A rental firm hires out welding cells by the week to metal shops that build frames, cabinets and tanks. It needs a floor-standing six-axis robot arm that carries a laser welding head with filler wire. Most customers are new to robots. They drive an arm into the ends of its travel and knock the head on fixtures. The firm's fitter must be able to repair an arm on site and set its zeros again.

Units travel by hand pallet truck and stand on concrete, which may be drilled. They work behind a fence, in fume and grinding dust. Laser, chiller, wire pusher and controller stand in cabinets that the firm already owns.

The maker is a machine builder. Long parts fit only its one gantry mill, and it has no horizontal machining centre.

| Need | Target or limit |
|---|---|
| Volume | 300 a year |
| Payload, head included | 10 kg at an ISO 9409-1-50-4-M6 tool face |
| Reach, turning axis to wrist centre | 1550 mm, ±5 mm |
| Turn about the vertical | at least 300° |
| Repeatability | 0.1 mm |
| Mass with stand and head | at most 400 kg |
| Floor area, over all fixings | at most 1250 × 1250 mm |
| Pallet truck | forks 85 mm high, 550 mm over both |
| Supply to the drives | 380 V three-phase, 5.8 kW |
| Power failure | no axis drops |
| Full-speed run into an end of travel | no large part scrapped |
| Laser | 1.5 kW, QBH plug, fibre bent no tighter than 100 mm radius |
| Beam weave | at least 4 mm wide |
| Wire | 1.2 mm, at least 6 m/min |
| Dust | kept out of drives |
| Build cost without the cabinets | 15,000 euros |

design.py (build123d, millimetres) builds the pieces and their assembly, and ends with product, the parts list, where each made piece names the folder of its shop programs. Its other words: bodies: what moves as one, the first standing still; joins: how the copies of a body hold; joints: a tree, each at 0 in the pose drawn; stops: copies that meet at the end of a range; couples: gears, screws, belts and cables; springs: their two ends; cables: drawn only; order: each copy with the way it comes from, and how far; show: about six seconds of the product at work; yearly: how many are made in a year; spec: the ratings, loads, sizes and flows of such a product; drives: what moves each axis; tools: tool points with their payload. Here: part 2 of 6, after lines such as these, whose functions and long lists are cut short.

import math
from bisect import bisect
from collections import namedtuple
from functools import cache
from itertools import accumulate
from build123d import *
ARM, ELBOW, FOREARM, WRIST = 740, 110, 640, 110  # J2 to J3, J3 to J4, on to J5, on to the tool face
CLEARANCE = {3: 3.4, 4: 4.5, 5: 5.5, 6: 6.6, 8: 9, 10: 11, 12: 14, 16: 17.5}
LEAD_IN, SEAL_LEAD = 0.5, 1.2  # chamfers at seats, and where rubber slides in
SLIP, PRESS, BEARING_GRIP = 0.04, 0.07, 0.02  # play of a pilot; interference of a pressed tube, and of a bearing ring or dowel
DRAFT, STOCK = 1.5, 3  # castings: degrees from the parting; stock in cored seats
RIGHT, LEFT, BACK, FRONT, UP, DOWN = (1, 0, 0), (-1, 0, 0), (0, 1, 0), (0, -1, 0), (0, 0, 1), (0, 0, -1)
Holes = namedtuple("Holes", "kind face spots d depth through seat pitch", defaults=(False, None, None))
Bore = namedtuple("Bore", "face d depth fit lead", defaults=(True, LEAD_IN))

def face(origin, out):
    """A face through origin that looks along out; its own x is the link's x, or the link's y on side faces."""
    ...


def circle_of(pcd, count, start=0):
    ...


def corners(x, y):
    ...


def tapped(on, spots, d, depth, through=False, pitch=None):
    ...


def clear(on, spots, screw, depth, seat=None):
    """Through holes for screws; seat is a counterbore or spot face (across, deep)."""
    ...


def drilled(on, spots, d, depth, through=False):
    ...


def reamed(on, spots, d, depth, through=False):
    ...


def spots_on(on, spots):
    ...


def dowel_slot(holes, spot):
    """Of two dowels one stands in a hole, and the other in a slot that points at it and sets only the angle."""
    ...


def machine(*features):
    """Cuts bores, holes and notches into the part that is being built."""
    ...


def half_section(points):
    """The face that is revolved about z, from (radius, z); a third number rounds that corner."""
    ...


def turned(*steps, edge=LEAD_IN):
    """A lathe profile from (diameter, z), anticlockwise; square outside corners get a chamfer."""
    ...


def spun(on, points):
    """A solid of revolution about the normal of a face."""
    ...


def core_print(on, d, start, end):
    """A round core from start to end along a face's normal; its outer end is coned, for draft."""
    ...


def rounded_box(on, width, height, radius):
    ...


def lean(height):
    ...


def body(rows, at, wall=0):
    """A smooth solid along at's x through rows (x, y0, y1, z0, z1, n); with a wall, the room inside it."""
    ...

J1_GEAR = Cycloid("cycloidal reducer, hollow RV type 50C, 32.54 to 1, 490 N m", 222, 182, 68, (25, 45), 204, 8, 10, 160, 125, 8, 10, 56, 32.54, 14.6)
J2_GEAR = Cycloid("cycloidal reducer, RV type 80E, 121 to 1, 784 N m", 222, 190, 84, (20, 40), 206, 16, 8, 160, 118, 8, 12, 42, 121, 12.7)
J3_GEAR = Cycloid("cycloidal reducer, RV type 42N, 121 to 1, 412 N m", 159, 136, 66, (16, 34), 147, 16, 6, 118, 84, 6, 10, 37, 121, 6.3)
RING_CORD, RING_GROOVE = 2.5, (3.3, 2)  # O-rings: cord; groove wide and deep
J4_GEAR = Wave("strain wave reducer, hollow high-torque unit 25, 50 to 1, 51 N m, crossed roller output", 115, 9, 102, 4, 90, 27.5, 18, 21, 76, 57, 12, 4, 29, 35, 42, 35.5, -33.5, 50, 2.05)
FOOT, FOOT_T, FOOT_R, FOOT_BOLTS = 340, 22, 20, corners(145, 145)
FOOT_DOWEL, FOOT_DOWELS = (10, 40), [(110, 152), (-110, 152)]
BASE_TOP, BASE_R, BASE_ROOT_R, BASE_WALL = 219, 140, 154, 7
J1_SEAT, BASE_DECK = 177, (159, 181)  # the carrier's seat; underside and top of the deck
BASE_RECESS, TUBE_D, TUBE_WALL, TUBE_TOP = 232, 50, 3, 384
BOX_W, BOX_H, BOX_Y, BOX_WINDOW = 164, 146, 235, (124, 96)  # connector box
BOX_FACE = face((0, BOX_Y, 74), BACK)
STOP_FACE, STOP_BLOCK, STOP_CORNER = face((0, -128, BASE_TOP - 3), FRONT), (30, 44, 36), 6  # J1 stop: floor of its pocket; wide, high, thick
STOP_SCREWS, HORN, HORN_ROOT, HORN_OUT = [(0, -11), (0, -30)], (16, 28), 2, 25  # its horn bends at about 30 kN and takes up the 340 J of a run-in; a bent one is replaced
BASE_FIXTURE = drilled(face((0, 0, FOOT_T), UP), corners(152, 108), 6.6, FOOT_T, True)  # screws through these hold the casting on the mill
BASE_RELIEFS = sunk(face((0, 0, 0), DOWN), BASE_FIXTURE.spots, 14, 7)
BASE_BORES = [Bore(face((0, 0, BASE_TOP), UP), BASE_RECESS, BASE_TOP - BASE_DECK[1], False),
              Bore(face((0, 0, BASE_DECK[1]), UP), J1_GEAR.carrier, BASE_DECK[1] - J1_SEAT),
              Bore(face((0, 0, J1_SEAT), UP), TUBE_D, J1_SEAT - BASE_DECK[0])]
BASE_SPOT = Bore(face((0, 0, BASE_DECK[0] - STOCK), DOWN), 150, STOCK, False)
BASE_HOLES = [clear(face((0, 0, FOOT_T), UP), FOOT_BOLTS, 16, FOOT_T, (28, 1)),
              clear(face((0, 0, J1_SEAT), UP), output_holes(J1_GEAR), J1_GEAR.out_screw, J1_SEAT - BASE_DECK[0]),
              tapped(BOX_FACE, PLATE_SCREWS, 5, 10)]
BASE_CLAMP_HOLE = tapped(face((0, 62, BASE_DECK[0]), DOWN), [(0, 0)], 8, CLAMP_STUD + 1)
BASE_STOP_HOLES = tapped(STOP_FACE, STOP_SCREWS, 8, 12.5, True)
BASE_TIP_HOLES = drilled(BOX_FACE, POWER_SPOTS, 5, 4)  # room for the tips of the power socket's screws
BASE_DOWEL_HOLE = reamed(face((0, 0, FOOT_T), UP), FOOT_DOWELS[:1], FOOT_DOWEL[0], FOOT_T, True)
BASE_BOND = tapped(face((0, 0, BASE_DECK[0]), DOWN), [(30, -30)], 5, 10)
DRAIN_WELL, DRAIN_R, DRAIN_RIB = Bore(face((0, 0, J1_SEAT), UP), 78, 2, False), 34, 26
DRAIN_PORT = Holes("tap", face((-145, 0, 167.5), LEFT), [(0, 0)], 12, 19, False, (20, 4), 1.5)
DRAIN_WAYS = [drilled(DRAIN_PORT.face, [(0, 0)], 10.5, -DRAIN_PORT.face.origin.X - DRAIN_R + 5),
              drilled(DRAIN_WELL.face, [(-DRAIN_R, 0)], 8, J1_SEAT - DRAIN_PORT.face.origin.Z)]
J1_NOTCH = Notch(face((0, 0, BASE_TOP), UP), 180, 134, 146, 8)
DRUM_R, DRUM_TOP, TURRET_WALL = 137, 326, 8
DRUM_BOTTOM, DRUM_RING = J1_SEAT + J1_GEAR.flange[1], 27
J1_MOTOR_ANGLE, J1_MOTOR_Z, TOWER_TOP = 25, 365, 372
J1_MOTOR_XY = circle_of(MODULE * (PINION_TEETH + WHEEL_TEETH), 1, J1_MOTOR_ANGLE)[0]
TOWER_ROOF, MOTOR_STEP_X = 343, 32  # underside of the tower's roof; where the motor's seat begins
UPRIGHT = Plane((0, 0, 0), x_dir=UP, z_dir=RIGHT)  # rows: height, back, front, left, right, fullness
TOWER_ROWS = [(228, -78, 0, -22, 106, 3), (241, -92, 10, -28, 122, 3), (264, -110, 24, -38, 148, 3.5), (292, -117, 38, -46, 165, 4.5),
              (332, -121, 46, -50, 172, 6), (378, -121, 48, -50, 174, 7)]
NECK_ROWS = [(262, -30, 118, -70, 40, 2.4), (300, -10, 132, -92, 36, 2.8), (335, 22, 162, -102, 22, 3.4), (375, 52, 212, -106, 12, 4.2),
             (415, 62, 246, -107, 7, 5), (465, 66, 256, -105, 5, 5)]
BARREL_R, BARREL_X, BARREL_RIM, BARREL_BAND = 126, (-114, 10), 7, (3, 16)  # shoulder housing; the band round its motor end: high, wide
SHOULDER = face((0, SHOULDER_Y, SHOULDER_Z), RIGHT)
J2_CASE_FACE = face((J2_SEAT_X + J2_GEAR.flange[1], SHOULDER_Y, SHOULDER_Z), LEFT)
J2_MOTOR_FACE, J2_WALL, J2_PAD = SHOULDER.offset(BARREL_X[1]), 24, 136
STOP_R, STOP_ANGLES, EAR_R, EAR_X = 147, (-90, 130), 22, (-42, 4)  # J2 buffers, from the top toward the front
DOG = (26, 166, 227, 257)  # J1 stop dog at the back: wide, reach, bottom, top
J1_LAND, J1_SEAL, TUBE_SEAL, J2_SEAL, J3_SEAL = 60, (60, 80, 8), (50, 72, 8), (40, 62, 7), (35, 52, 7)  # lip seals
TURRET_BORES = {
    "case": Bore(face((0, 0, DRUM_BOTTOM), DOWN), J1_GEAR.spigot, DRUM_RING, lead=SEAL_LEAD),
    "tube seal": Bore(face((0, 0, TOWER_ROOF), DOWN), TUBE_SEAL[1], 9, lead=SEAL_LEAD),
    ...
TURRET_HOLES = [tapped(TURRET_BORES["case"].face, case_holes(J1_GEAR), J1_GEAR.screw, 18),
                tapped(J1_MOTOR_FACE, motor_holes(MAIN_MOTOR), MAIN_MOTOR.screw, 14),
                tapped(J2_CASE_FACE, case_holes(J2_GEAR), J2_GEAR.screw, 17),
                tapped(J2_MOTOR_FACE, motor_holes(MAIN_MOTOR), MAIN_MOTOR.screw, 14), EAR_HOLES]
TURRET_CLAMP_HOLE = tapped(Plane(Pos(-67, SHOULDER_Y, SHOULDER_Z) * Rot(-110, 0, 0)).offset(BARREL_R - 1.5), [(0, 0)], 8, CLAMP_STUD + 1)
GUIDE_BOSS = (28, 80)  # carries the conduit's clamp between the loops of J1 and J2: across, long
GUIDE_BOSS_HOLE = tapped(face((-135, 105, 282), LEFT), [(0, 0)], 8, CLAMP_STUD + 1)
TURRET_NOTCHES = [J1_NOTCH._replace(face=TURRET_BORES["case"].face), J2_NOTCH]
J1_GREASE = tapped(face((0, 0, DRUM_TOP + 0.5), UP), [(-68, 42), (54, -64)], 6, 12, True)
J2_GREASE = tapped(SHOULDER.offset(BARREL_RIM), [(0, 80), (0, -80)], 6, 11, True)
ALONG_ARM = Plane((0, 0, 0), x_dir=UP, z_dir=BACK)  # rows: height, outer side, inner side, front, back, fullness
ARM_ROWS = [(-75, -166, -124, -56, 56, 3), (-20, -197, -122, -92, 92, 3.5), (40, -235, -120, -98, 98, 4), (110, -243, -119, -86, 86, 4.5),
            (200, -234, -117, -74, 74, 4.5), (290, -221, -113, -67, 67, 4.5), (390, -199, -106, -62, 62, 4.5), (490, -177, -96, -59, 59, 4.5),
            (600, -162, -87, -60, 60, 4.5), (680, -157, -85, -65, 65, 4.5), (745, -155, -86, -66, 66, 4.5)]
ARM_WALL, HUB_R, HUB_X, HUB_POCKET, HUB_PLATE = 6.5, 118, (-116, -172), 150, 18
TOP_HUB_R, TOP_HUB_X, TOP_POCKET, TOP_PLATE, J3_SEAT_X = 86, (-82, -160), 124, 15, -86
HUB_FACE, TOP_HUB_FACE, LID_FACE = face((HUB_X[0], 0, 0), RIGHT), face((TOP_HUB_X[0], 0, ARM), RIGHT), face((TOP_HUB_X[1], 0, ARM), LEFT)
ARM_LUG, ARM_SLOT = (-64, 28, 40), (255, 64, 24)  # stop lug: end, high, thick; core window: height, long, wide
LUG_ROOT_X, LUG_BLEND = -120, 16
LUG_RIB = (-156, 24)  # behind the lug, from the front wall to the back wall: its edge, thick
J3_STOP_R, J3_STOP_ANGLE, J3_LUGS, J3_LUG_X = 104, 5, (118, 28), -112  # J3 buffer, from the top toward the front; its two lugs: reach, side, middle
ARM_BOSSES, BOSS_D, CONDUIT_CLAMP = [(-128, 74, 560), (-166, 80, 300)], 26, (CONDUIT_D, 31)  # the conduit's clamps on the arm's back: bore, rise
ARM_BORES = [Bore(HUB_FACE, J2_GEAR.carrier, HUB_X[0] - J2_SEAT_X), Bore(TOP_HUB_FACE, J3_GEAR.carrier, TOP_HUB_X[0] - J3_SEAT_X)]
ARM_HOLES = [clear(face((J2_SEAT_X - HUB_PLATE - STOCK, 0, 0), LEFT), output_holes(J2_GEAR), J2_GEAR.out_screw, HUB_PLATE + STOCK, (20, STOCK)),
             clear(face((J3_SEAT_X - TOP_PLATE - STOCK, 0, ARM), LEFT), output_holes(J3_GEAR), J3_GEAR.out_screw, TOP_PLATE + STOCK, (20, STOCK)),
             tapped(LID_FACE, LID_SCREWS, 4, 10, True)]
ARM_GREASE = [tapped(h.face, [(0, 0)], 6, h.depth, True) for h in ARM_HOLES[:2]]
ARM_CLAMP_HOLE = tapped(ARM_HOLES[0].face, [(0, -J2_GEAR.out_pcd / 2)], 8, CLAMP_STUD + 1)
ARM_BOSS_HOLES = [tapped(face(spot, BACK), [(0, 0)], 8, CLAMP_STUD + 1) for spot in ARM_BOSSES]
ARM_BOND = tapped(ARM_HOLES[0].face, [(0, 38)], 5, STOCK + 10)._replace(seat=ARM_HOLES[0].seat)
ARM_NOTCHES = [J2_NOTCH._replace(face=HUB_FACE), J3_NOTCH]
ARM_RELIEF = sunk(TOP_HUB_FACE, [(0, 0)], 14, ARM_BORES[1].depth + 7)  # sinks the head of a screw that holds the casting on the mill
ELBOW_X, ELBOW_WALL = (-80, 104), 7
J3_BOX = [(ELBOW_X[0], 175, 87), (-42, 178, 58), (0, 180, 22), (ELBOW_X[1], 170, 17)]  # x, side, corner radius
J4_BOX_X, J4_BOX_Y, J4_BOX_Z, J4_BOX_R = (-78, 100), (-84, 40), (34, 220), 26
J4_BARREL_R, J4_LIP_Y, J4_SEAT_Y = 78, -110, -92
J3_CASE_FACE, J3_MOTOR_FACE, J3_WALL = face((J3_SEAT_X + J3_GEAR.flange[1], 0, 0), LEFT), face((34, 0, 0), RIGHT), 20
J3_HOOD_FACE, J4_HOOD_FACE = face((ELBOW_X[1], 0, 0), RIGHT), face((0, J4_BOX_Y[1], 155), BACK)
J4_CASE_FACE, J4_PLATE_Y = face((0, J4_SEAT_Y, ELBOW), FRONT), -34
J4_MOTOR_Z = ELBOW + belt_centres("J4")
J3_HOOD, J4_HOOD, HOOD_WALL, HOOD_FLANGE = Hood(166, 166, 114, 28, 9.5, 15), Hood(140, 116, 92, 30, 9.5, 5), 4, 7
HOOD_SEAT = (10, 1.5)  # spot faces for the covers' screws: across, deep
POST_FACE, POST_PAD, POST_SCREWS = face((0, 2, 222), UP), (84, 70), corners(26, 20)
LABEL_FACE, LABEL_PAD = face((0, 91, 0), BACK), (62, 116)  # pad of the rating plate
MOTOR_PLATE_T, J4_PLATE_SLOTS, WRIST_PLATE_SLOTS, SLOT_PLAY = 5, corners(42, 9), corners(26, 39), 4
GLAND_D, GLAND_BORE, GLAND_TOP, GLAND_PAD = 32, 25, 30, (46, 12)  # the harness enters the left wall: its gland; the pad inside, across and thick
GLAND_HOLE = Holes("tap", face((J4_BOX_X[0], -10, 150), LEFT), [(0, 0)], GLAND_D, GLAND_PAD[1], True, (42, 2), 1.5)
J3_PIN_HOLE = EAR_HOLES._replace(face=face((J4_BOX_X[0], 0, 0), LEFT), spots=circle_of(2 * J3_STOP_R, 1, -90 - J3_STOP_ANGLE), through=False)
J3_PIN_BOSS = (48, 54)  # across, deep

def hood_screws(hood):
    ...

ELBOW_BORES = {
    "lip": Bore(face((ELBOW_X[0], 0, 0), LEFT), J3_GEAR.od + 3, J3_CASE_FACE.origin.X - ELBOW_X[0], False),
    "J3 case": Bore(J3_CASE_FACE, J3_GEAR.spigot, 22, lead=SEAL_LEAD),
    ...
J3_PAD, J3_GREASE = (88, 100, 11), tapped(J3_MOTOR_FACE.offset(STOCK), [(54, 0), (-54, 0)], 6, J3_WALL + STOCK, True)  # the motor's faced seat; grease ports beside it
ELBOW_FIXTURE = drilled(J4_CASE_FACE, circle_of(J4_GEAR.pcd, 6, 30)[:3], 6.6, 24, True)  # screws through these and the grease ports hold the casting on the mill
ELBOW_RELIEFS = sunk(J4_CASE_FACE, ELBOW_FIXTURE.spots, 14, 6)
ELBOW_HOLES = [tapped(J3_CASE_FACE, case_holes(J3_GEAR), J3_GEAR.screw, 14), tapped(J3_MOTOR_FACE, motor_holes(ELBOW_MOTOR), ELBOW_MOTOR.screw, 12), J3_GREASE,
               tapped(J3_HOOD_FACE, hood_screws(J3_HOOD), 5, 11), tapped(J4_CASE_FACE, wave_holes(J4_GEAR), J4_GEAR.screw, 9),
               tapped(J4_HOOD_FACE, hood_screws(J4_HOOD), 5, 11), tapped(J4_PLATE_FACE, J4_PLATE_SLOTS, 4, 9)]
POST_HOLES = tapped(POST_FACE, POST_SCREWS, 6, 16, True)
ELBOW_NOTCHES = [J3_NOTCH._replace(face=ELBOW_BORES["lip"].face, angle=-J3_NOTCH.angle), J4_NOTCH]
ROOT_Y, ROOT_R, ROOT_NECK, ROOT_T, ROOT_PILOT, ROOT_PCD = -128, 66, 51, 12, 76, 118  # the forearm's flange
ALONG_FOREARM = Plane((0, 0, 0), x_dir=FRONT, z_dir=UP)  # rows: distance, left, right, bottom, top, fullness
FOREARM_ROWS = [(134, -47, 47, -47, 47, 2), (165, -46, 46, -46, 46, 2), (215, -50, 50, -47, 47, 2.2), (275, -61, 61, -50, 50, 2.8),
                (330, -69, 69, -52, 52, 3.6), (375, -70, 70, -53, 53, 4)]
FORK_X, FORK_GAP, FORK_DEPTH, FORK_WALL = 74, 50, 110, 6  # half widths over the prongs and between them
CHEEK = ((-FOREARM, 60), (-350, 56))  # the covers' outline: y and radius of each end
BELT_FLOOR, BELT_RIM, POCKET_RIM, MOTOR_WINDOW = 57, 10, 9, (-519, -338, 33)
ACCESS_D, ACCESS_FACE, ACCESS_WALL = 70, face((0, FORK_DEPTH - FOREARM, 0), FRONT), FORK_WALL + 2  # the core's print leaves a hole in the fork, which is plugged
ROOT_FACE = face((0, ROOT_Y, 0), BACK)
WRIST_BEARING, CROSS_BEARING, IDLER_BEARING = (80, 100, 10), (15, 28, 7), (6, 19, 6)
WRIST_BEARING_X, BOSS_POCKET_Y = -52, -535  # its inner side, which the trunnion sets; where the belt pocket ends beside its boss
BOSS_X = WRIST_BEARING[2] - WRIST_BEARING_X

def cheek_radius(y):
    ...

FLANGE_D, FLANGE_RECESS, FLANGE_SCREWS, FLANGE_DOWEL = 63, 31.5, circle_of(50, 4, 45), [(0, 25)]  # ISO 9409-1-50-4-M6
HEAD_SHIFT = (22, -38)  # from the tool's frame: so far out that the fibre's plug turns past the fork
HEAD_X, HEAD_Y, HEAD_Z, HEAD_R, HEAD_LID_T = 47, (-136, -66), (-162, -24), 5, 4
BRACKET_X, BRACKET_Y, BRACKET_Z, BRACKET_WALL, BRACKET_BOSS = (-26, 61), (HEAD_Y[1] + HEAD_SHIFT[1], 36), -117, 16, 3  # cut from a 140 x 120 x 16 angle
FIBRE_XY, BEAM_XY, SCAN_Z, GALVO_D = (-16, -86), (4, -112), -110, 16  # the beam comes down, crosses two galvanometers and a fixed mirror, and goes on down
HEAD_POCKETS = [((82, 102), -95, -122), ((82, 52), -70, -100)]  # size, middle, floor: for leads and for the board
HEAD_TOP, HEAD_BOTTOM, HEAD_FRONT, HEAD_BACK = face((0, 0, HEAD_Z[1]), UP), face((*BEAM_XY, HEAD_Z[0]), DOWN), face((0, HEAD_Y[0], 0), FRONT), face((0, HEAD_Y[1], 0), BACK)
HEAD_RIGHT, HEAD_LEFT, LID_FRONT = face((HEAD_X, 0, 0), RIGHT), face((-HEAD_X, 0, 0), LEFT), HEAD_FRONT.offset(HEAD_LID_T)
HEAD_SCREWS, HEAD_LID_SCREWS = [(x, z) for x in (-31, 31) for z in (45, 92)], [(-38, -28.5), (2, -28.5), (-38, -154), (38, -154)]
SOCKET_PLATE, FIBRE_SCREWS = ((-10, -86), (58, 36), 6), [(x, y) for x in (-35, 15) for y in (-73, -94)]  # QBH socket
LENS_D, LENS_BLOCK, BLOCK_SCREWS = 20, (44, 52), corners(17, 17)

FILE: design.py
# 1.5 kW leave the fibre at an NA of 0.06 to 0.08, so the collimated beam is 4.2 to 5.6 across. A scan mirror spans 9.9 of its way, and spills under 0.05 %
COLLIMATOR_F, COLLIMATOR_BARREL, FIBRE_TIP, SCAN_MIRROR = 35, 16, 13, (14, 1.5, 12)  # focal length; long; the fibre's end above the head; wide, thick, high
COLLIMATOR = COLLIMATOR_F - FIBRE_TIP + COLLIMATOR_BARREL / 2
LENS_GAP = RING_GROOVE[1]  # an O-ring in this gap presses each lens on its seat
SOCKET_SPIGOT = COLLIMATOR - COLLIMATOR_BARREL - LENS_GAP
WATER_PORTS, GALLERY, HEAD_SOCKET, HEAD_PLUG_TOP = [(-82, -44), (-82, -78)], (40, -82), (30, -112), 48
FOCUS_Z = HEAD_Z[0] - 4 - 200  # 200 below the middle of the focus lens
# Each galvanometer stops on a step of its bore, and its key sets its angle; a dowel sets the fixed mirror's. The board trims what is left
GALVO_CAN, GALVO_WAY, GALVO_KEY, KEY_OFF, KEY_Z = (10, 44), 14.4, 6, 9.5, (26, 36)  # along its axis from the mirror; the mirror's way in; key: across, off the axis, along
MIRROR_T, MIRROR_EAR, SMALL_DOWEL = 2, (13, 19), (3, 8)  # its flange; its dowel and screw, from its middle
DRIVER, DRIVER_Z, DRIVER_SCREWS = (76, 21, 10), -132, [(-33, 0), (33, 0)]  # the galvanometers' servo amplifiers, cooled by the head
PROBE, PROBE_SPOT = (3, 18), (0, -17)  # a thermistor beside the window, from the beam
HEAD_DOWEL, HEAD_DOWELS = (5, 16), [(x, 68.5) for x in (-31, 31)]
HEAD_BOARD, HEAD_BOARD_HOLES = (74, 44), corners(32, 17)
HEAD_PLUGS = {"cable": (24, 0), "driver": (15, -2), "probe": (4, -17), "display": (-18, 17), "signals": (-18, -17)}
HEAD_BOARD_FACE = face((0, HEAD_POCKETS[1][2], HEAD_POCKETS[1][1]), FRONT)
DISPLAY_SPOT, DISPLAY_WINDOW, DISPLAY_MODULE, BEZEL = (-22, -66), (35, 47), (39, 53, 4), (46, 68, 7)
BEZEL_CORNERS, BEZEL_R, CORNER_R = corners(18, 30.3), 3, 2  # screws; radius of the bezel, and of small blocks and windows
BEZEL_SCREWS = [(DISPLAY_SPOT[0] + x, DISPLAY_SPOT[1] + y) for x, y in BEZEL_CORNERS]
DSUB_SPOT, DSUB_SCREWS = (13, -62), [(0, 12.5), (0, -12.5)]
DSUB_CUT, DSUB_FLANGE, DSUB_REAR, DSUB_FRONT = (13, 22.2), (12.5, 30.8), (10.7, 19.3), (7.9, 16.3)  # D-sub DE-9, IEC 60807-3: cut-out for front mounting, flange, shells
DRIVE_X, DRIVE_Z, DRIVE_DEPTH, DRIVE_FLOOR, DRIVE_LID_T = (12, 78), (-42, 16), 28, 6, 3  # pull drive
DRIVE_MOUNT, DRIVE_PIVOT, DRIVE_LID_SCREWS = (41, -31), (28, -29), [(16, -37), (16, 12), (70, -39)]
ROLL_D, ROLL_W, ROLL_SPOT, WIRE_OUT, WIRE_D = 30, 8, (58.5, -12), 16, 1.2  # WIRE_OUT: from the head's lid to the wire
ROLL_GROOVE, WIRE_SINK = (1.6, 0.6, 1.35), 0.4  # 40 degree vee: mouth, floor, deep; how far the wire's middle lies in it
WIRE_X, KNOB_Z = ROLL_SPOT[0] - ROLL_D / 2 + WIRE_SINK, 3
IDLER_SPOT = (ROLL_SPOT[0] - (ROLL_D + IDLER_BEARING[1]) / 2, ROLL_SPOT[1])
LEVER_Z, LEVER_PAD, SPRING_X, BUSH_D = (6.1, 11.5, 21), (29, 34), 6, 8  # underside, top, top of the spring's pad
TAB_W, TAB_KNEE, TAB_END, LEVER_OPEN = 5, 20, (8, 27), 8  # the lever's thumb tab; the walls of its notch stop it both ways
TAB_NOTCH = (DRIVE_PIVOT[0] - (DRIVE_Z[1] - DRIVE_PIVOT[1]) * math.tan(math.radians(LEVER_OPEN)), DRIVE_PIVOT[0] + TAB_W + 0.3)
WIRE_TUBE, WIRE_TUBE_GAP = (3, 1.6, 25), 8.5  # guide tubes before and behind the rolls: outside, bore, long; from the nip
SPRING_CUP, SPRING_SEAT = 6.4, 1  # its seats in knob and lever
SPRING_END = LEVER_PAD[0] + SPRING_SEAT
FEED_MOTOR = (28, 74, 14, 22, 8)  # across, long, pilot, screw circle, shaft
MANIFOLD, MANIFOLD_SPOT, MANIFOLD_SCREWS = (22, 30, 24), (-101, -102), [(-9.5, 0), (9.5, 0)]
LANCE_PATH = [(58, -114), (58, -126), (66, -154), (93, -176), (141, -187), (169, -222), (163, -270), (132, -312), (105, -331)]  # gas lance: x, z
KEY_SHIFT = KEY_OFF * math.sqrt(0.5)
GALVO_FACES = [face((FIBRE_XY[0], HEAD_POCKETS[0][2], SCAN_Z), FRONT), face((BEAM_XY[0], FIBRE_XY[1], HEAD_Z[1]), UP)]
GALVO_DEEP = [FIBRE_XY[1] - HEAD_POCKETS[0][2], HEAD_Z[1] - SCAN_Z]  # from each bore's mouth to its mirror
KEY_GROOVES = [reamed(on, [(side * KEY_SHIFT, side * KEY_SHIFT)], GALVO_KEY, deep - KEY_Z[0] + 1) for on, deep, side in zip(GALVO_FACES, GALVO_DEEP, (1, -1))]
HEAD_SEATS = [Bore(face((*FIBRE_XY, HEAD_Z[1]), UP), LENS_D, COLLIMATOR), *(Bore(on, GALVO_D, deep - GALVO_CAN[0]) for on, deep in zip(GALVO_FACES, GALVO_DEEP))]
MIRROR_FACE, DRIVER_FACE = face((BEAM_XY[0], HEAD_POCKETS[0][2], SCAN_Z), FRONT), face((0, HEAD_POCKETS[0][2], DRIVER_Z), FRONT)
GALVO_CLAMPS = [tapped(HEAD_LEFT, [(-110, -SCAN_Z)], 5, 24, True), tapped(HEAD_BACK, [(BEAM_XY[0], 84)], 5, 13, True)]
HEAD_HOLES = [tapped(HEAD_BACK, HEAD_SCREWS, 6, 11), reamed(HEAD_BACK, HEAD_DOWELS, HEAD_DOWEL[0], HEAD_DOWEL[1] / 2),
              tapped(HEAD_FRONT, HEAD_LID_SCREWS, 3, 8), tapped(HEAD_FRONT, [DRIVE_MOUNT, DRIVE_PIVOT], 4, 9), tapped(HEAD_BOARD_FACE, HEAD_BOARD_HOLES, 3, 7),
              *(drilled(on, [(0, 0)], GALVO_WAY, deep + 9) for on, deep in zip(GALVO_FACES, GALVO_DEEP)), drilled(HEAD_BOARD_FACE, [(BEAM_XY[0] + 2, 14)], 8, 10, True),
              reamed(MIRROR_FACE, [(0, 0)], GALVO_D, 45), reamed(MIRROR_FACE, [(MIRROR_EAR[0], 0)], SMALL_DOWEL[0], SMALL_DOWEL[1] - MIRROR_T), tapped(MIRROR_FACE, [(MIRROR_EAR[1], 0)], 3, 8),
              tapped(DRIVER_FACE, DRIVER_SCREWS, 3, 8), drilled(HEAD_TOP, [FIBRE_XY], 14, 90),
              tapped(HEAD_TOP, FIBRE_SCREWS, 3, 8), tapped(HEAD_TOP, [HEAD_SOCKET], 16, 21, True, 1.5), tapped(HEAD_TOP, [GALLERY], 8, 10, pitch=1), drilled(HEAD_TOP, [GALLERY], 7, 58),
              drilled(HEAD_BOTTOM, [(0, 0)], 14, 52), tapped(HEAD_BOTTOM, BLOCK_SCREWS, 3, 8), drilled(HEAD_BOTTOM, [(PROBE_SPOT[0], -PROBE_SPOT[1])], 8, 16, True),
              tapped(HEAD_RIGHT, WATER_PORTS, 5, 6, True), tapped(HEAD_RIGHT, [(MANIFOLD_SPOT[0] + y, MANIFOLD_SPOT[1]) for y, _ in MANIFOLD_SCREWS], 4, 10),
              tapped(HEAD_LEFT, [(FIBRE_XY[1], -SCAN_Z)], 16, 15, pitch=1.5), drilled(HEAD_LEFT, [(FIBRE_XY[1], -SCAN_Z)], 14.5, 51), *GALVO_CLAMPS]
# The conduit ends in a clamp above the fibre's plug. Its stay stands on the bracket and leans out, so that both turn past the fork
CONDUIT_END, STAY_T, STAY_BEND_R, STAY_WIDE, STAY_CORNER = (FIBRE_XY[0], FIBRE_XY[1] - 4, 120), 6, 9, 24, 6
STAY_X, STAY_FOOT, STAY_SCREWS = CONDUIT_END[0] + CONDUIT_CLAMP[1], (-42, -66, -24), [(-32, -45), (-12, -45)]  # its inner face; its foot: end, front, back
STAY_KNEE, STAY_CRANK = STAY_T + STAY_BEND_R, ((20, 46), (24, 56))  # where the bend ends; where the front edge and the back edge lean
STAY_HOLES = [clear(face((0, 0, STAY_T), UP), STAY_SCREWS, 6, STAY_T), clear(face((STAY_X, *CONDUIT_END[1:]), LEFT), [(0, 0)], 8, STAY_T)]
BRACKET_DOWELS = [(x, -z) for x, z in HEAD_DOWELS]  # the second stands in a slot
BRACKET_HOLES = [clear(face((0, 0, 0), UP), FLANGE_SCREWS, 6, BRACKET_WALL - BRACKET_BOSS),
                 tapped(face((*HEAD_SHIFT, 0), UP), STAY_SCREWS, 6, BRACKET_WALL - BRACKET_BOSS, True),
                 reamed(face((0, 0, 0), UP), [(x, -y) for x, y in FLANGE_DOWEL], 6, BRACKET_WALL - BRACKET_BOSS, True),
                 clear(face((HEAD_SHIFT[0], BRACKET_Y[0], 0), FRONT), [(x, -z) for x, z in HEAD_SCREWS], 6, BRACKET_WALL),
                 reamed(face((HEAD_SHIFT[0], BRACKET_Y[0], 0), FRONT), BRACKET_DOWELS[:1], HEAD_DOWEL[0], BRACKET_WALL, True)]
HEAD_LID_TOP = face((0, 0, HEAD_LID_T), UP)
HEAD_LID_HOLES = [clear(HEAD_LID_TOP, HEAD_LID_SCREWS, 3, HEAD_LID_T), clear(HEAD_LID_TOP, [DRIVE_MOUNT, DRIVE_PIVOT], 4, HEAD_LID_T),
                  tapped(HEAD_LID_TOP, BEZEL_SCREWS + [(DSUB_SPOT[0] + x, DSUB_SPOT[1] + y) for x, y in DSUB_SCREWS], 3, HEAD_LID_T, True)]
BEZEL_HOLES = [clear(face((0, 0, BEZEL[2]), UP), BEZEL_CORNERS, 3, BEZEL[2])]
DRAWER_D, DRAWER_Z, GAS_Z = 24, -20, -36.5  # below the top of the lens block
DRAWER_FLANGE, DRAWER_SCREW, DRAWER_DOWEL, DRAWER_KNOB = (38, 5), [(0, 16)], [(6, -14.8)], (22, 38)  # the dowel stands to one side, so the drawer fits only the right way up
WINDOW, WINDOW_SEAT, RETAINER = (18, 2), 5, (20, 0.75, 3)  # its seat below the drawer's axis; the ring that screws it down: thread, pitch, thick
THIN_CORD, THIN_GROOVE, DRAWER_SEAL = 1.5, (2, 1.25), 17  # O-rings on the window and round the drawer: cord; groove wide and deep; its place
BLOCK_TOP, BLOCK_BOTTOM = face((0, 0, 0), UP), face((0, 0, -LENS_BLOCK[1]), DOWN)
BLOCK_BORE, BLOCK_LEFT = Bore(BLOCK_TOP, LENS_D, 4 + LENS_GAP), face((-LENS_BLOCK[0] / 2, 0, DRAWER_Z), LEFT)
DRAWER_BORE = Bore(BLOCK_LEFT, DRAWER_D, 37, lead=SEAL_LEAD)
BLOCK_HOLES = [drilled(BLOCK_TOP, [(0, 0)], 16, LENS_BLOCK[1], True), clear(BLOCK_BOTTOM, BLOCK_SCREWS, 3, LENS_BLOCK[1], (6, 23)), tapped(BLOCK_BOTTOM, [(0, 0)], 20, 10, pitch=1),
               tapped(face((LENS_BLOCK[0] / 2, 0, GAS_Z), RIGHT), [(0, 0)], 5, 15, True), drilled(BLOCK_TOP, [PROBE_SPOT], PROBE[0] + 0.1, PROBE[1]),
               reamed(BLOCK_LEFT, DRAWER_DOWEL, SMALL_DOWEL[0], SMALL_DOWEL[1] - 3), tapped(BLOCK_LEFT, DRAWER_SCREW, 3, 7)]
DRAWER_SEAT, DRAWER_TOP, SEAL_FLOOR = LENS_BLOCK[0] / 2, face((0, -DRAWER_D / 2, 0), FRONT), DRAWER_D - 2 * THIN_GROOVE[1]
DRAWER_FACE, RETAINER_Z = face((0, 0, DRAWER_SEAT + DRAWER_FLANGE[1]), UP), WINDOW[1] + THIN_GROOVE[1]
DRAWER_PROFILE = turned((0, -14), (DRAWER_D - SLIP, -14), (DRAWER_D - SLIP, DRAWER_SEAL - 1), *((SEAL_FLOOR, DRAWER_SEAL + side * THIN_GROOVE[0] / 2) for side in (-1, 1)),
                        (DRAWER_D - SLIP, DRAWER_SEAL + 1), (DRAWER_D - SLIP, DRAWER_SEAT), (DRAWER_FLANGE[0], DRAWER_SEAT), (DRAWER_FLANGE[0], DRAWER_FACE.origin.Z),
                        (DRAWER_KNOB[0], DRAWER_FACE.origin.Z), DRAWER_KNOB, (0, DRAWER_KNOB[1]), edge=0.6)
DRAWER_HOLES = [Holes("drill", DRAWER_TOP, [(0, 0)], 15, DRAWER_D, True, (WINDOW[0], DRAWER_D / 2 + WINDOW_SEAT)),
                tapped(DRAWER_TOP, [(0, 0)], RETAINER[0], DRAWER_D / 2 + WINDOW_SEAT - RETAINER_Z + 0.8, pitch=RETAINER[1])._replace(seat=(RETAINER[0] + 1, 7)),
                reamed(DRAWER_FACE, DRAWER_DOWEL, SMALL_DOWEL[0] + SLIP, DRAWER_FLANGE[1], True), clear(DRAWER_FACE, DRAWER_SCREW, 3, DRAWER_FLANGE[1])]
BARREL_D, NOZZLE_Z = 28, (0, -84, -122, -136)  # joints of tube, cone and tip, and the tip's end, 16 above the focus
TIP_BORE, LANCE_BORE = 6.5, 4  # the tip passes the beam at a wobble of 5 mm
NOZZLE_THREADS = [(20, 1, 8), (14, 1, 12), (10, 1, 9)]  # at each joint: diameter, pitch, length


def screwed_end(k):
    """A nozzle piece's spigot, from its shoulder up: relief, thread and end."""
    d, pitch, length = NOZZLE_THREADS[k]
    return [(d - 1.6 * pitch, 0), (d - 1.6 * pitch, 2 * pitch), (d, 2 * pitch), (d, length - 0.7), (d - 1.4, length)]


NOZZLE_PROFILES = [
    turned((13, NOZZLE_Z[1]), (21, NOZZLE_Z[1]), (BARREL_D, NOZZLE_Z[1] + 18), (BARREL_D, 0), *screwed_end(0), (13, NOZZLE_THREADS[0][2]), edge=0.3),
    turned((9, NOZZLE_Z[2] - NOZZLE_Z[1]), (13, NOZZLE_Z[2] - NOZZLE_Z[1]), (20, -6), (20, 0), *screwed_end(1), (9, NOZZLE_THREADS[1][2]), edge=0.3),
    turned((TIP_BORE, NOZZLE_Z[3] - NOZZLE_Z[2]), (8, NOZZLE_Z[3] - NOZZLE_Z[2]), (12, -4), (12, 0), *screwed_end(2), (TIP_BORE, NOZZLE_THREADS[2][2]), edge=0.3)]
NOZZLE_HOLES = [tapped(face((0, 0, NOZZLE_Z[k + 1] - NOZZLE_Z[k]), DOWN), [(0, 0)], d, length + 2, pitch=pitch) for k, (d, pitch, length) in enumerate(NOZZLE_THREADS[1:])]
COLLAR_Z, COLLAR, COLLAR_SLIT, ROD_SPOT, ROD_D, ROD_Z = -260, (-27, 25, 22, 20), 2, (17, -14), 8, (-289, 70)  # collar: left, right, half depth, height
COLLAR_HOLES = [reamed(face((0, 0, COLLAR[3]), UP), [ROD_SPOT], ROD_D, COLLAR[3], True),
                Holes("drill", face((-20.5, -COLLAR[2], COLLAR[3] / 2), FRONT), [(0, 0)], CLEARANCE[4], COLLAR[2], True, (8, 10)),
                tapped(face((-20.5, COLLAR[2], COLLAR[3] / 2), BACK), [(0, 0)], 4, COLLAR[2], True),
                tapped(face((ROD_SPOT[0], -COLLAR[2], COLLAR[3] / 2), FRONT), [(0, 0)], 4, 5, True)]
HOLDER_Z, HOLDER_T, GUIDE_ANGLE, GUIDE_D = -288, 9, 22, 6
GUIDE_REACH = (HOLDER_Z + HOLDER_T / 2 - FOCUS_Z) / math.cos(math.radians(GUIDE_ANGLE))  # the wire runs this far from the holder to the focus, 1.7 clear of the tip
GUIDE_X = GUIDE_REACH * math.sin(math.radians(GUIDE_ANGLE))
GUIDE_FACE = Plane((GUIDE_X, 0, HOLDER_T / 2), x_dir=BACK, z_dir=(math.sin(math.radians(GUIDE_ANGLE)), 0, math.cos(math.radians(GUIDE_ANGLE))))
GUIDE_SPOT = (8, 4)  # a spot face, on which the drill starts square: across, deep
HOLDER_OUTLINE = [(10, -22), (41, -22), (41, 7), (25, 7), (25, -5), (10, -9)]
HOLDER_HOLES = [reamed(face((0, 0, HOLDER_T), UP), [ROD_SPOT], ROD_D, HOLDER_T, True), reamed(GUIDE_FACE.offset(7), [(0, 0)], GUIDE_D, 14, True)._replace(seat=GUIDE_SPOT),
                tapped(face((ROD_SPOT[0], HOLDER_OUTLINE[0][1], HOLDER_T / 2), FRONT), [(0, 0)], 4, 5, True), tapped(face((GUIDE_X, 7, HOLDER_T / 2), BACK), [(0, 0)], 4, 5, True)]
MANIFOLD_HOLES = [clear(face((MANIFOLD[0], 0, 0), RIGHT), MANIFOLD_SCREWS, 4, MANIFOLD[0], (8, 5)),
                  tapped(face((MANIFOLD[0] / 2, 0, -MANIFOLD[2] / 2), DOWN), [(0, 0)], 8, 10, pitch=1), tapped(face((MANIFOLD[0] / 2, 0, MANIFOLD[2] / 2), UP), [(0, 0)], 5, 13, True)]
DRIVE_TOP = face((0, 0, DRIVE_DEPTH), UP)
DRIVE_HOLES = [clear(face((0, 0, DRIVE_FLOOR), UP), [DRIVE_MOUNT, DRIVE_PIVOT], 4, DRIVE_FLOOR), reamed(face((0, 0, DRIVE_FLOOR), UP), [ROLL_SPOT], FEED_MOTOR[2], DRIVE_FLOOR, True),
               clear(face((*ROLL_SPOT, DRIVE_FLOOR), UP), circle_of(FEED_MOTOR[3], 4, 45), 3, DRIVE_FLOOR), tapped(DRIVE_TOP, DRIVE_LID_SCREWS, 3, 6),
               tapped(face((WIRE_X, DRIVE_Z[1], WIRE_OUT), BACK), [(0, 0)], 6, 6, True), tapped(face((WIRE_X, DRIVE_Z[0], WIRE_OUT), FRONT), [(0, 0)], 6, 6, True),
               tapped(face((DRIVE_X[0], KNOB_Z, WIRE_OUT), LEFT), [(0, 0)], 10, 10, True, pitch=1)]
IDLER_Z = WIRE_OUT - IDLER_BEARING[2] / 2
LEVER_HOLES = [reamed(face((0, 0, LEVER_Z[1]), UP), [DRIVE_PIVOT], BUSH_D, LEVER_Z[1] - LEVER_Z[0], True), tapped(face((0, 0, IDLER_Z), UP), [IDLER_SPOT], 6, IDLER_Z - LEVER_Z[0], True)]
LEVER_SEAT = drilled(face((LEVER_PAD[0], KNOB_Z, WIRE_OUT), LEFT), [(0, 0)], SPRING_CUP, SPRING_SEAT)
BUSH_PROFILE = turned((4.5, DRIVE_FLOOR), (BUSH_D - 0.06, DRIVE_FLOOR), (BUSH_D - 0.06, LEVER_Z[1] + 0.1), (11, LEVER_Z[1] + 0.1), (11, LEVER_Z[1] + 2.5), (4.5, LEVER_Z[1] + 2.5), edge=0.3)
ROLL_PROFILE = turned((FEED_MOTOR[4], -ROLL_W / 2), (ROLL_D, -ROLL_W / 2), (ROLL_D, -ROLL_GROOVE[0] / 2), *((ROLL_D - 2 * ROLL_GROOVE[2], side * ROLL_GROOVE[1] / 2) for side in (-1, 1)),
                      (ROLL_D, ROLL_GROOVE[0] / 2), (ROLL_D, ROLL_W / 2), (FEED_MOTOR[4], ROLL_W / 2))
KNOB_TURNS, KNOB_END = (-10, 4), 21  # from off its thread to the shoulder's seat, at 1 mm a turn
KNOB_SHOULDER = DRIVE_X[0] - KNOB_TURNS[1]
KNOB_PROFILE = turned((0, -22), (20, -22), (20, KNOB_SHOULDER), (8.4, KNOB_SHOULDER), (8.4, KNOB_SHOULDER + 2), (10, KNOB_SHOULDER + 2), (10, KNOB_END - 0.7), (8.6, KNOB_END),
                      (SPRING_CUP, KNOB_END), (SPRING_CUP, SPRING_X), (0, SPRING_X), edge=0.4)

LANCE_D, LANCE_TIP, LANCE_NOZZLE, LANCE_CONE, LANCE_SOCKET = 8, (62, -361), 56, 22, 14
LANCE_PROFILE = turned((7, 0), (14, 0), (14, LANCE_NOZZLE - LANCE_CONE), (7, LANCE_NOZZLE), (LANCE_BORE, LANCE_NOZZLE), (LANCE_BORE, LANCE_SOCKET), (7, LANCE_SOCKET), edge=0.3)
LANCE_HOLES = [tapped(face((0, 0, 0), DOWN), [(0, 0)], 8, 10, pitch=1)]
SPRING = (0.9, 6, 13, 30)  # pressure spring: wire, outside, active coils, free length

# ================================================================ castings
def drafted_block(on, width, height, radius, both_ways):
    """A rounded block that stands to both sides of the parting and leans in from it."""
    return Solid.make_loft([rounded_box(on.offset(z), width - 2 * lean(abs(z)), height - 2 * lean(abs(z)), radius).outer_wire() for z in (both_ways[0], 0, both_ways[1])], ruled=True)


@cache
def base_skin():
    with BuildPart() as skin:
        with BuildSketch():
            RectangleRounded(FOOT, FOOT, FOOT_R)
        extrude(amount=FOOT_T, taper=DRAFT)
        fillet(skin.edges().group_by(Axis.Z)[-1], 4)
        revolve(half_section([(0, 4), (BASE_ROOT_R + 10, 4), (BASE_ROOT_R + 10, FOOT_T - 1), (BASE_ROOT_R, FOOT_T + 1, 9), (BASE_R, BASE_TOP), (0, BASE_TOP)]))
        with BuildSketch(BOX_FACE) as box:  # connector box
            Polygon(*[(x * (BOX_W / 2 - lean(z)), BOX_FACE.origin.Z - z) for x, z in ((1, 0), (-1, 0), (-1, BOX_H), (1, BOX_H))], align=None)
            fillet(box.vertices().sort_by(Axis.Y)[:2], 10)
        extrude(amount=-(BOX_Y - 100), dir=BACK)
    return skin.part


@cache
def base_room():
    with BuildPart() as room:
        inner, roof = BASE_ROOT_R - BASE_WALL, BASE_DECK[0] - STOCK
        lip, throat = BASE_RECESS / 2 - STOCK, TUBE_D / 2 - STOCK
        revolve(half_section([(0, -30), (inner - 2, -30), (inner, 0), (inner, FOOT_T), (BASE_R - 3, roof + 8, 8), (84, roof + 8, 4), (78, roof, 4), (throat, roof, 3), (throat, BASE_DECK[1] + STOCK, 3),
                              (lip, BASE_DECK[1] + STOCK, 4), (lip, BASE_TOP + STOCK), (lip - 2, BASE_TOP + 30), (0, BASE_TOP + 30)]))
        with BuildSketch(face((-BASE_ROOT_R, 0, roof), RIGHT)):  # the drain is drilled in this rib
            Trapezoid(DRAIN_RIB + 8, 12, 72, rotation=180, align=(Align.CENTER, Align.MAX))
        extrude(amount=BASE_ROOT_R - 70, mode=Mode.SUBTRACT)
        extrude(rounded_box(BOX_FACE.offset(10), *BOX_WINDOW, 10), amount=-(BOX_Y - 90))
        extrude(rounded_box(face((0, BOX_Y - 16, 73), BACK), BOX_W - 2 * BASE_WALL - 8, BOX_H - 2 * BASE_WALL - 4, 8), amount=-(BOX_Y - 120))
    return room.part


def stop_outline(play=0):
    """The stop block's pocket, which is open at the top."""
    wide, high, _ = STOP_BLOCK
    return rounded_box(STOP_FACE.shift_origin(STOP_FACE.from_local_coords((0, (HORN[1] - high) / 2))), wide - play, high + HORN[1], STOP_CORNER)


def make_base():
    with BuildPart() as base:
        add(base_skin())
        add(base_room(), mode=Mode.SUBTRACT)
        extrude(stop_outline(), amount=STOP_BLOCK[2], mode=Mode.SUBTRACT)
        machine(*BASE_BORES, BASE_SPOT)
        machine(*BASE_HOLES, BASE_FIXTURE, BASE_STOP_HOLES, BASE_CLAMP_HOLE, BASE_DOWEL_HOLE, BASE_BOND, BASE_TIP_HOLES, J1_NOTCH)
        extrude(dowel_slot(BASE_DOWEL_HOLE, FOOT_DOWELS[1]), amount=-FOOT_T, mode=Mode.SUBTRACT)
        for feature in (BASE_RELIEFS, DRAIN_WELL, DRAIN_PORT, *DRAIN_WAYS):
            machine(feature)
    return base.part


@cache
def shoulder_barrel():
    high, wide = BARREL_BAND
    band = [(BARREL_R - lean(wide + high), -wide - high, 3), (BARREL_R + high - lean(wide), -wide, 3), (BARREL_R + high, 0)]
    return spun(SHOULDER, [(0, BARREL_X[0]), (BARREL_R - lean(-BARREL_X[0]), BARREL_X[0]), *band, (BARREL_R + high - BARREL_RIM, BARREL_RIM, 6), (0, BARREL_RIM)])

@cache
def turret_skin():
    with BuildPart() as tower:
        add(body(TOWER_ROWS, UPRIGHT))
        with BuildSketch(Plane.XZ):  # its top falls away from the parting
            Polygon((-200, TOWER_TOP - lean(200)), (0, TOWER_TOP), (200, TOWER_TOP - lean(200)), (200, 400), (-200, 400), align=None)
        extrude(amount=200, both=True, mode=Mode.SUBTRACT)
    with BuildPart() as skin:
        revolve(half_section([(0, DRUM_BOTTOM), (DRUM_R, DRUM_BOTTOM), (DRUM_R, DRUM_TOP - 3, 34), (0, DRUM_TOP + 4)]))
        add(tower.part)
        add(body(NECK_ROWS, UPRIGHT))
        add(shoulder_barrel())
        extrude(rounded_box(SHOULDER.offset(BARREL_RIM - 1), J2_PAD, J2_PAD, 8), amount=BARREL_X[1] - BARREL_RIM + 1)
        for angle in STOP_ANGLES:  # ears for the J2 buffers
            add(drafted_block(Plane(SHOULDER.location * Rot(0, 0, angle) * Pos(0, STOP_R - 10)), 2 * EAR_R + 3, 2 * EAR_R + 23, EAR_R - 2, EAR_X))
        add(drafted_block(face((0, DOG[1] - 18, sum(DOG[2:]) / 2), RIGHT), 36, DOG[3] - DOG[2], 4, (-DOG[0] / 2, DOG[0] / 2)))
        across, long = GUIDE_BOSS
        add(spun(GUIDE_BOSS_HOLE.face, [(0, -long), (across / 2 + lean(long), -long), (across / 2, 0, 3), (0, 0)]))
    return skin.part


@cache
def turret_prints():
    """The ends of the turret's two cores: gear room, then shoulder."""
    lip = (J2_GEAR.od + 4) / 2 - STOCK
    return [[core_print(face((0, 0, DRUM_BOTTOM), DOWN), J1_GEAR.spigot - 2 * STOCK, -DRUM_RING - 4, 34), core_print(face((0, 0, TOWER_ROOF), UP), TUBE_D, -4, 56)],
            [spun(SHOULDER, [(0, BARREL_X[0] - 32), (lip - 2, BARREL_X[0] - 32), (lip, BARREL_X[0] - STOCK), (lip, BARREL_X[0] + 4), (0, BARREL_X[0] + 4)]),
             core_print(SHOULDER, J2_SEAL[0] + 8, -20, 40)]]


@cache
def turret_rooms():
    inner, ring, roof = DRUM_R - TURRET_WALL, DRUM_BOTTOM + DRUM_RING, DRUM_TOP - TURRET_WALL
    with BuildPart() as neck:
        add(body(NECK_ROWS[1:], UPRIGHT, TURRET_WALL))
        add(spun(SHOULDER, [(0, -130), (BARREL_R - 1, -130), (BARREL_R - 1, 30), (0, 30)]), mode=Mode.SUBTRACT)
    with BuildPart() as gears:
        revolve(half_section([(0, ring), (inner, ring, 4), (inner, roof - 3, 26), (0, roof + 4)]))
        add(body([(257, -102, 18, -34, 142, 3.5), *TOWER_ROWS[3:5], (TOWER_ROOF, *TOWER_ROWS[5][1:])], UPRIGHT, TURRET_WALL + 1))
        add(neck.part)
        extrude(rounded_box(face((-14, -31, TOWER_ROOF), UP), 48, 28, 8), amount=TOWER_ROOF - roof, dir=DOWN)  # blunts the edge where the rooms of tower and neck meet
        add(turret_prints()[0])
    seat, lip, wall = J2_CASE_FACE.origin.X, (J2_GEAR.od + 4) / 2 - STOCK, BARREL_X[1] - J2_WALL
    with BuildPart() as shoulder:
        add(spun(SHOULDER, [(0, BARREL_X[0]), (lip, BARREL_X[0]), (lip, seat - STOCK, 3), (J2_GEAR.spigot / 2 - STOCK, seat - STOCK), (J2_GEAR.spigot / 2 - STOCK, seat + 26),
                            (BARREL_R - TURRET_WALL - 2, seat + 26, 5), (BARREL_R - TURRET_WALL - 2, BARREL_RIM - 11, 8), (0, BARREL_RIM - 11)]))
        extrude(rounded_box(SHOULDER, J2_PAD - 4, J2_PAD - 4, 14), amount=wall, mode=Mode.SUBTRACT)
        add(turret_prints()[1])
    return gears.part, shoulder.part


def make_turret():
    with BuildPart() as turret:
        add(turret_skin())
        for room in turret_rooms():
            add(room, mode=Mode.SUBTRACT)
        with Locations((MOTOR_STEP_X, J1_MOTOR_XY[1], J1_MOTOR_Z)):  # seat of the J1 motor
            Box(160, 220, 20, align=(Align.MIN, Align.CENTER, Align.MIN), mode=Mode.SUBTRACT)
        for bore in TURRET_BORES.values():
            machine(bore)
        machine(*TURRET_HOLES, J1_GREASE, J2_GREASE, TURRET_CLAMP_HOLE, GUIDE_BOSS_HOLE, *TURRET_NOTCHES)
    return turret.part


@cache
def stop_lug():
    """The J2 lug, which blends into the arm's wall on both sides."""
    end, high, thick = ARM_LUG
    back, foot = LUG_ROOT_X - 3, thick / 2 + LUG_BLEND + 1
    half = [(end, thick / 2), (LUG_ROOT_X, thick / 2), (LUG_ROOT_X, foot), (back, foot)]
    with BuildPart() as lug:
        with BuildSketch(Plane.XY.offset(STOP_R)) as plan:
            Polygon(*half, *[(x, -y) for x, y in half[::-1]], align=None)
            fillet(plan.vertices().group_by(Axis.X)[1].sort_by(Axis.Y)[1:3], LUG_BLEND)
        extrude(amount=high, both=True)
        add(drafted_block(face((back, 0, STOP_R), BACK), 2 * (end - back) - 0.2, high, 5, (-foot - 1, foot + 1)), mode=Mode.INTERSECT)
    return lug.part


def elbow_lugs():
    """The two J3 lugs, as one bar."""
    reach, side = J3_LUGS
    return drafted_block(face((J3_LUG_X, 0, ARM - side / 2), BACK), side, side, 4, (-reach, reach))


@cache
def arm_skin():
    with BuildPart() as skin:
        add(body(ARM_ROWS, ALONG_ARM))
        wide = HUB_X[1] - HUB_X[0]
        add(spun(HUB_FACE, [(0, wide - 6), (HUB_R, wide, 12), (HUB_R, 0), (0, 0)]))
        wide = TOP_HUB_X[1] - TOP_HUB_X[0]
        add(spun(TOP_HUB_FACE, [(0, wide), (TOP_HUB_R - 4, wide), (TOP_HUB_R, wide + 4), (TOP_HUB_R, 0), (0, 0)]))
        add(stop_lug())
        add(elbow_lugs())
        for spot in ARM_BOSSES:
            add(spun(face(spot, BACK), [(0, -18), (BOSS_D / 2 + 2, -18), (BOSS_D / 2, 0, 2), (0, 0)]))
    return skin.part


@cache
def arm_prints():
    window = drafted_block(face((-110, 0, ARM_SLOT[0]), BACK), 56, ARM_SLOT[1], 3, (-ARM_SLOT[2] / 2, ARM_SLOT[2] / 2))
    with BuildPart() as slot:
        with BuildSketch(face((-140, 0, ARM_SLOT[0]), RIGHT)):
            SlotOverall(ARM_SLOT[1] - 2, ARM_SLOT[2] - 2, rotation=90)
        extrude(amount=60)
        add(window, mode=Mode.INTERSECT)
    return [core_print(ARM_HOLES[0].face, HUB_POCKET + 4, 0, 130), core_print(ARM_HOLES[1].face, TOP_POCKET, 0, 90), slot.part]


@cache
def arm_room():
    with BuildPart() as room:
        add(body(ARM_ROWS, ALONG_ARM, ARM_WALL))
        wide = HUB_X[1] - HUB_X[0]
        add(spun(HUB_FACE, [(0, wide + 2), (HUB_R - 7, wide + 7, 7), (HUB_R - 7, -9, 5), (0, -9)]))
        wide = TOP_HUB_X[1] - TOP_HUB_X[0]
        add(spun(TOP_HUB_FACE, [(0, wide + 10), (TOP_HUB_R - 7, wide + 10, 4), (TOP_HUB_R - 7, -8, 4), (0, -8)]))
        for holes, d in zip(ARM_HOLES, (J2_GEAR.carrier, J3_GEAR.carrier)):  # the plates that the carriers are screwed to
            add(spun(holes.face, [(0, 0), (0, -30), (d / 2 + 14, -30), (d / 2 + 1, 0)]), mode=Mode.SUBTRACT)
        extrude(rounded_box(face((LUG_ROOT_X, 0, STOP_R), BACK), 2 * (LUG_ROOT_X - LUG_RIB[0]), LUG_RIB[1], 6), amount=HUB_R, both=True, mode=Mode.SUBTRACT)
        add(elbow_lugs(), mode=Mode.SUBTRACT)  # they run on inside the hub, to the carrier's plate
        for end in arm_prints():
            add(end)
    return room.part


def make_lower_arm():
    with BuildPart() as arm:
        add(arm_skin())
        add(arm_room(), mode=Mode.SUBTRACT)
        machine(*ARM_BORES)
        machine(*ARM_HOLES, *ARM_GREASE, ARM_CLAMP_HOLE, *ARM_BOSS_HOLES, ARM_BOND, *ARM_NOTCHES)
        machine(ARM_RELIEF)
    return arm.part


def hood_outline(on, hood, inset, radius):
    """A rectangle with bevelled corners, drawn in by inset."""
    x, y, bevel = hood.width / 2 - inset, hood.height / 2 - inset, hood.bevel - inset * math.tan(math.radians(22.5)) * math.sqrt(2)
    points = [(x, bevel - y), (x, y - bevel), (x - bevel, y), (bevel - x, y), (-x, y - bevel), (-x, bevel - y), (bevel - x, -y), (x - bevel, -y)]
    shape = Face(Wire.make_polygon(points))
    return shape.fillet_2d(radius, shape.vertices()).moved(on.location)


@cache
def elbow_skin():
    (y0, y1), (z0, z1) = J4_BOX_Y, J4_BOX_Z
    with BuildPart() as upper:
        add(Solid.make_loft([Wire.make_polygon([(x, y0 + k, z0), (x, y1 - 1 - k, z0), (x, y1 - 1 - k, z1 - k), (x, y0 + k, z1 - k)]) for x, k in ((x, lean(abs(x))) for x in (J4_BOX_X[0], 0, J4_BOX_X[1]))], ruled=True))
        fillet([e for e in upper.edges() if e.center().Y < y0 + 5 and e.center().Z > z1 - 5], J4_BOX_R + 8)
        fillet([e for e in upper.edges() if min(abs(e.center().X - x) for x in J4_BOX_X) < 0.1 and e.center().Y < y1 - 5 and e.center().Z > z0 + 1], J4_BOX_R)
    with BuildPart() as skin:
        loft([rounded_box(face((x, 0, 0), RIGHT), side, side, r) for x, side, r in J3_BOX[:3]])
        loft([rounded_box(face((x, 0, 0), RIGHT), side, side, r) for x, side, r in J3_BOX[2:]])
        add(upper.part)
        add(spun(face((0, J4_LIP_Y, ELBOW), FRONT), [(0, -70), (J4_BARREL_R - 1, -70), (J4_BARREL_R - 1, -3), (J4_BARREL_R - 4, 0), (0, 0)]))
        extrude(rounded_box(POST_FACE, *POST_PAD, 8), amount=-6)
        extrude(rounded_box(LABEL_FACE, *LABEL_PAD, 8), amount=-6)
        extrude(rounded_box(J4_HOOD_FACE, J4_HOOD.width, J4_HOOD.height, 12), amount=-6)
    return skin.part


@cache
def elbow_prints():
    """The ends of the elbow's two cores: grease room, then motor rooms."""
    lip = ELBOW_BORES["lip"].d / 2 - STOCK
    right = Solid.make_loft([hood_outline(J3_HOOD_FACE.offset(z), J3_HOOD, inset, 8).outer_wire() for z, inset in ((-22, 5), (STOCK, 5), (32, 7))], ruled=True)
    rear = Solid.make_loft([hood_outline(J4_HOOD_FACE.offset(z), J4_HOOD, 6, 6).outer_wire() for z in (-22, 32)])
    return [[spun(ELBOW_BORES["lip"].face, [(0, -4), (lip, -4), (lip, STOCK), (lip - 2, 32), (0, 32)]), core_print(J3_MOTOR_FACE, J3_SEAL[0] + 3, -J3_WALL - 4, STOCK)],
            [right, rear, core_print(face((0, J4_LIP_Y, ELBOW), FRONT), J4_GEAR.od - 1, J4_LIP_Y - J4_SEAT_Y + STOCK, 34)]]


@cache
def elbow_room():
    seat, wall, lip = J3_CASE_FACE.origin.X, J3_MOTOR_FACE.origin.X, ELBOW_BORES["lip"].d / 2 - STOCK
    (x0, x1), (y0, y1), top = J4_BOX_X, J4_BOX_Y, J4_BOX_Z[1] - 10
    with BuildPart() as upper:  # room of the J4 motor and its belt
        with Locations((x0 + ELBOW_WALL, y0 + 9, 94)):
            Box(x1 - x0 - 2 * ELBOW_WALL, y1 - y0 - 24, top - 94, align=Align.MIN)
        fillet(upper.edges(), J4_BOX_R - 6)
        for side in (1, -1):  # ribs that carry the motor's plate
            with Locations((side * J4_PLATE_SLOTS[0][0], J4_PLATE_Y + STOCK, J4_MOTOR_Z)):
                Box(14, 60, 38, align=(Align.CENTER, Align.MAX, Align.CENTER), mode=Mode.SUBTRACT)
        for holes, (d, deep) in ((GLAND_HOLE, GLAND_PAD), (J3_PIN_HOLE, J3_PIN_BOSS)):
            add(spun(Plane(spots_on(holes.face, holes.spots)[0]), [(0, -deep), (d / 2, -deep, 3), (d / 2 + lean(deep), 0), (0, 0)]), mode=Mode.SUBTRACT)
    with BuildPart() as room:
        add(spun(face((0, 0, 0), RIGHT), [(0, ELBOW_X[0]), (lip, ELBOW_X[0]), (lip, seat - STOCK, 3), (J3_GEAR.spigot / 2 - STOCK, seat - STOCK), (J3_GEAR.spigot / 2 - STOCK, seat + 22),
                                          (71, seat + 22, 3), (71, wall - J3_WALL, 8), (0, wall - J3_WALL)]))
        add(elbow_prints()[0])
        extrude(rounded_box(face((wall + STOCK, 0, 0), RIGHT), 157, 157, 16), amount=ELBOW_X[1] - wall - 20)
        extrude(rounded_box(face((64, -8, 60), UP), 42, 56, 10), amount=70)  # way for the J3 leads
        add(upper.part)
        add(spun(J4_CASE_FACE, [(0, STOCK + 1), (J4_GEAR.body / 2 - STOCK, STOCK + 1), (J4_GEAR.body / 2 - STOCK, -29), (33, -34), (32, -56), (0, -56)]))
        for end in elbow_prints()[1]:
            add(end)
    return room.part


def make_elbow():
    with BuildPart() as elbow:
        add(elbow_skin())
        add(elbow_room(), mode=Mode.SUBTRACT)
        for x, _ in J4_PLATE_SLOTS[:2]:  # the ribs' ends are faced
            with Locations((x, J4_PLATE_Y, J4_MOTOR_Z)):
                Box(15, STOCK + 1, 40, align=(Align.CENTER, Align.MIN, Align.CENTER), mode=Mode.SUBTRACT)
        extrude(rounded_box(J3_MOTOR_FACE, *J3_PAD), amount=STOCK, dir=RIGHT, mode=Mode.SUBTRACT)
        for bore in ELBOW_BORES.values():
            machine(bore)
        machine(*ELBOW_HOLES, POST_HOLES, GLAND_HOLE, J3_PIN_HOLE, ELBOW_FIXTURE, *ELBOW_NOTCHES)
        machine(ELBOW_RELIEFS)
    return elbow.part


def hood_cup(hood, wall=0):
    """A cup with bevelled corners and a bevelled end; with a wall, the room inside it."""
    edge, side = hood.depth - hood.end - 0.4 * wall, 0.5 + wall + lean(hood.depth - hood.end)
    with BuildPart() as cup:
        loft([hood_outline(Plane.XY.offset(z), hood, inset, 10 - wall) for z, inset in ((0, 0.5 + wall), (edge, side), (hood.depth - wall, side + hood.end - 0.6 * wall))], ruled=True)
    return cup.part


@cache
def hood_casting(hood):
    with BuildPart() as casting:
        add(hood_cup(hood))
        extrude(rounded_box(Plane.XY, hood.width, hood.height, 12), amount=HOOD_FLANGE, taper=DRAFT)
        add(hood_cup(hood, HOOD_WALL), mode=Mode.SUBTRACT)
    return casting.part


def hood_holes(hood):
    return [clear(face((0, 0, HOOD_FLANGE), UP), hood_screws(hood), 5, HOOD_FLANGE, HOOD_SEAT)]


def make_motor_cover():
    with BuildPart() as cover:
        add(hood_casting(J3_HOOD))
        machine(*hood_holes(J3_HOOD))
    return cover.part


def make_elbow_cover():
    with BuildPart() as cover:
        add(hood_casting(J4_HOOD))
        machine(*hood_holes(J4_HOOD))
    return cover.part


def cheek(on, inset=0, front=CHEEK[0][0]):
    """The outline of a prong and its cover: two circles and their tangents."""
    (y0, r0), (y1, r1) = [(y, cheek_radius(y) - inset) for y in (front, CHEEK[1][0])]
    s = (r0 - r1) / (y1 - y0)
    a, b = (y0 + r0 * s, r0 * math.sqrt(1 - s * s)), (y1 + r1 * s, r1 * math.sqrt(1 - s * s))
    c, d = (b[0], -b[1]), (a[0], -a[1])
    return Face(Wire([Edge.make_line(d, c), Edge.make_three_point_arc(c, (y1 + r1, 0), b), Edge.make_line(b, a), Edge.make_three_point_arc(a, (y0 - r0, 0), d)])).moved(on.location)


BELT_POCKETS = [(1, BELT_FLOOR, -FOREARM), (-1, -BOSS_X, -FOREARM), (-1, -BELT_FLOOR, BOSS_POCKET_Y)]  # side, floor, front end


def belt_pocket(x, front, stock=0):
    return cheek(face((x, 0, 0), RIGHT), POCKET_RIM + stock, front)


@cache
def forearm_skin():
    gap = FOREARM - FORK_DEPTH + 100
    with BuildPart() as skin:
        extrude(cheek(face((0, 0, 0), RIGHT)), amount=FORK_X, both=True)
        add(body(FOREARM_ROWS, ALONG_FOREARM))
        add(spun(ROOT_FACE, [(0, -ROOT_T - 7), (42, -ROOT_T - 7), (ROOT_NECK, -ROOT_T - 3), (ROOT_NECK, -ROOT_T), (ROOT_R, -ROOT_T), (ROOT_R, 0), (0, 0)]))
        loft([rounded_box(face((0, -gap, z), UP), 2 * FORK_GAP + 2 * lean(abs(z)), 200 + 2 * lean(abs(z)), 24) for z in (-70, 0, 70)], ruled=True, mode=Mode.SUBTRACT)
    return skin.part


@cache
def forearm_prints():
    sides = [Solid.extrude(belt_pocket(x + side * STOCK, front, STOCK), (side * (FORK_X + 26 - STOCK) - x, 0, 0)) for side, x, front in BELT_POCKETS]
    access = spun(ACCESS_FACE, [(0, -ACCESS_WALL - 4), (ACCESS_D / 2, -ACCESS_WALL - 4), (ACCESS_D / 2, 6), (ACCESS_D / 2 - 1, 30), (0, 32)])
    return [core_print(ROOT_FACE, ROOT_PILOT - 2 * STOCK, -20, 34), access, *sides]
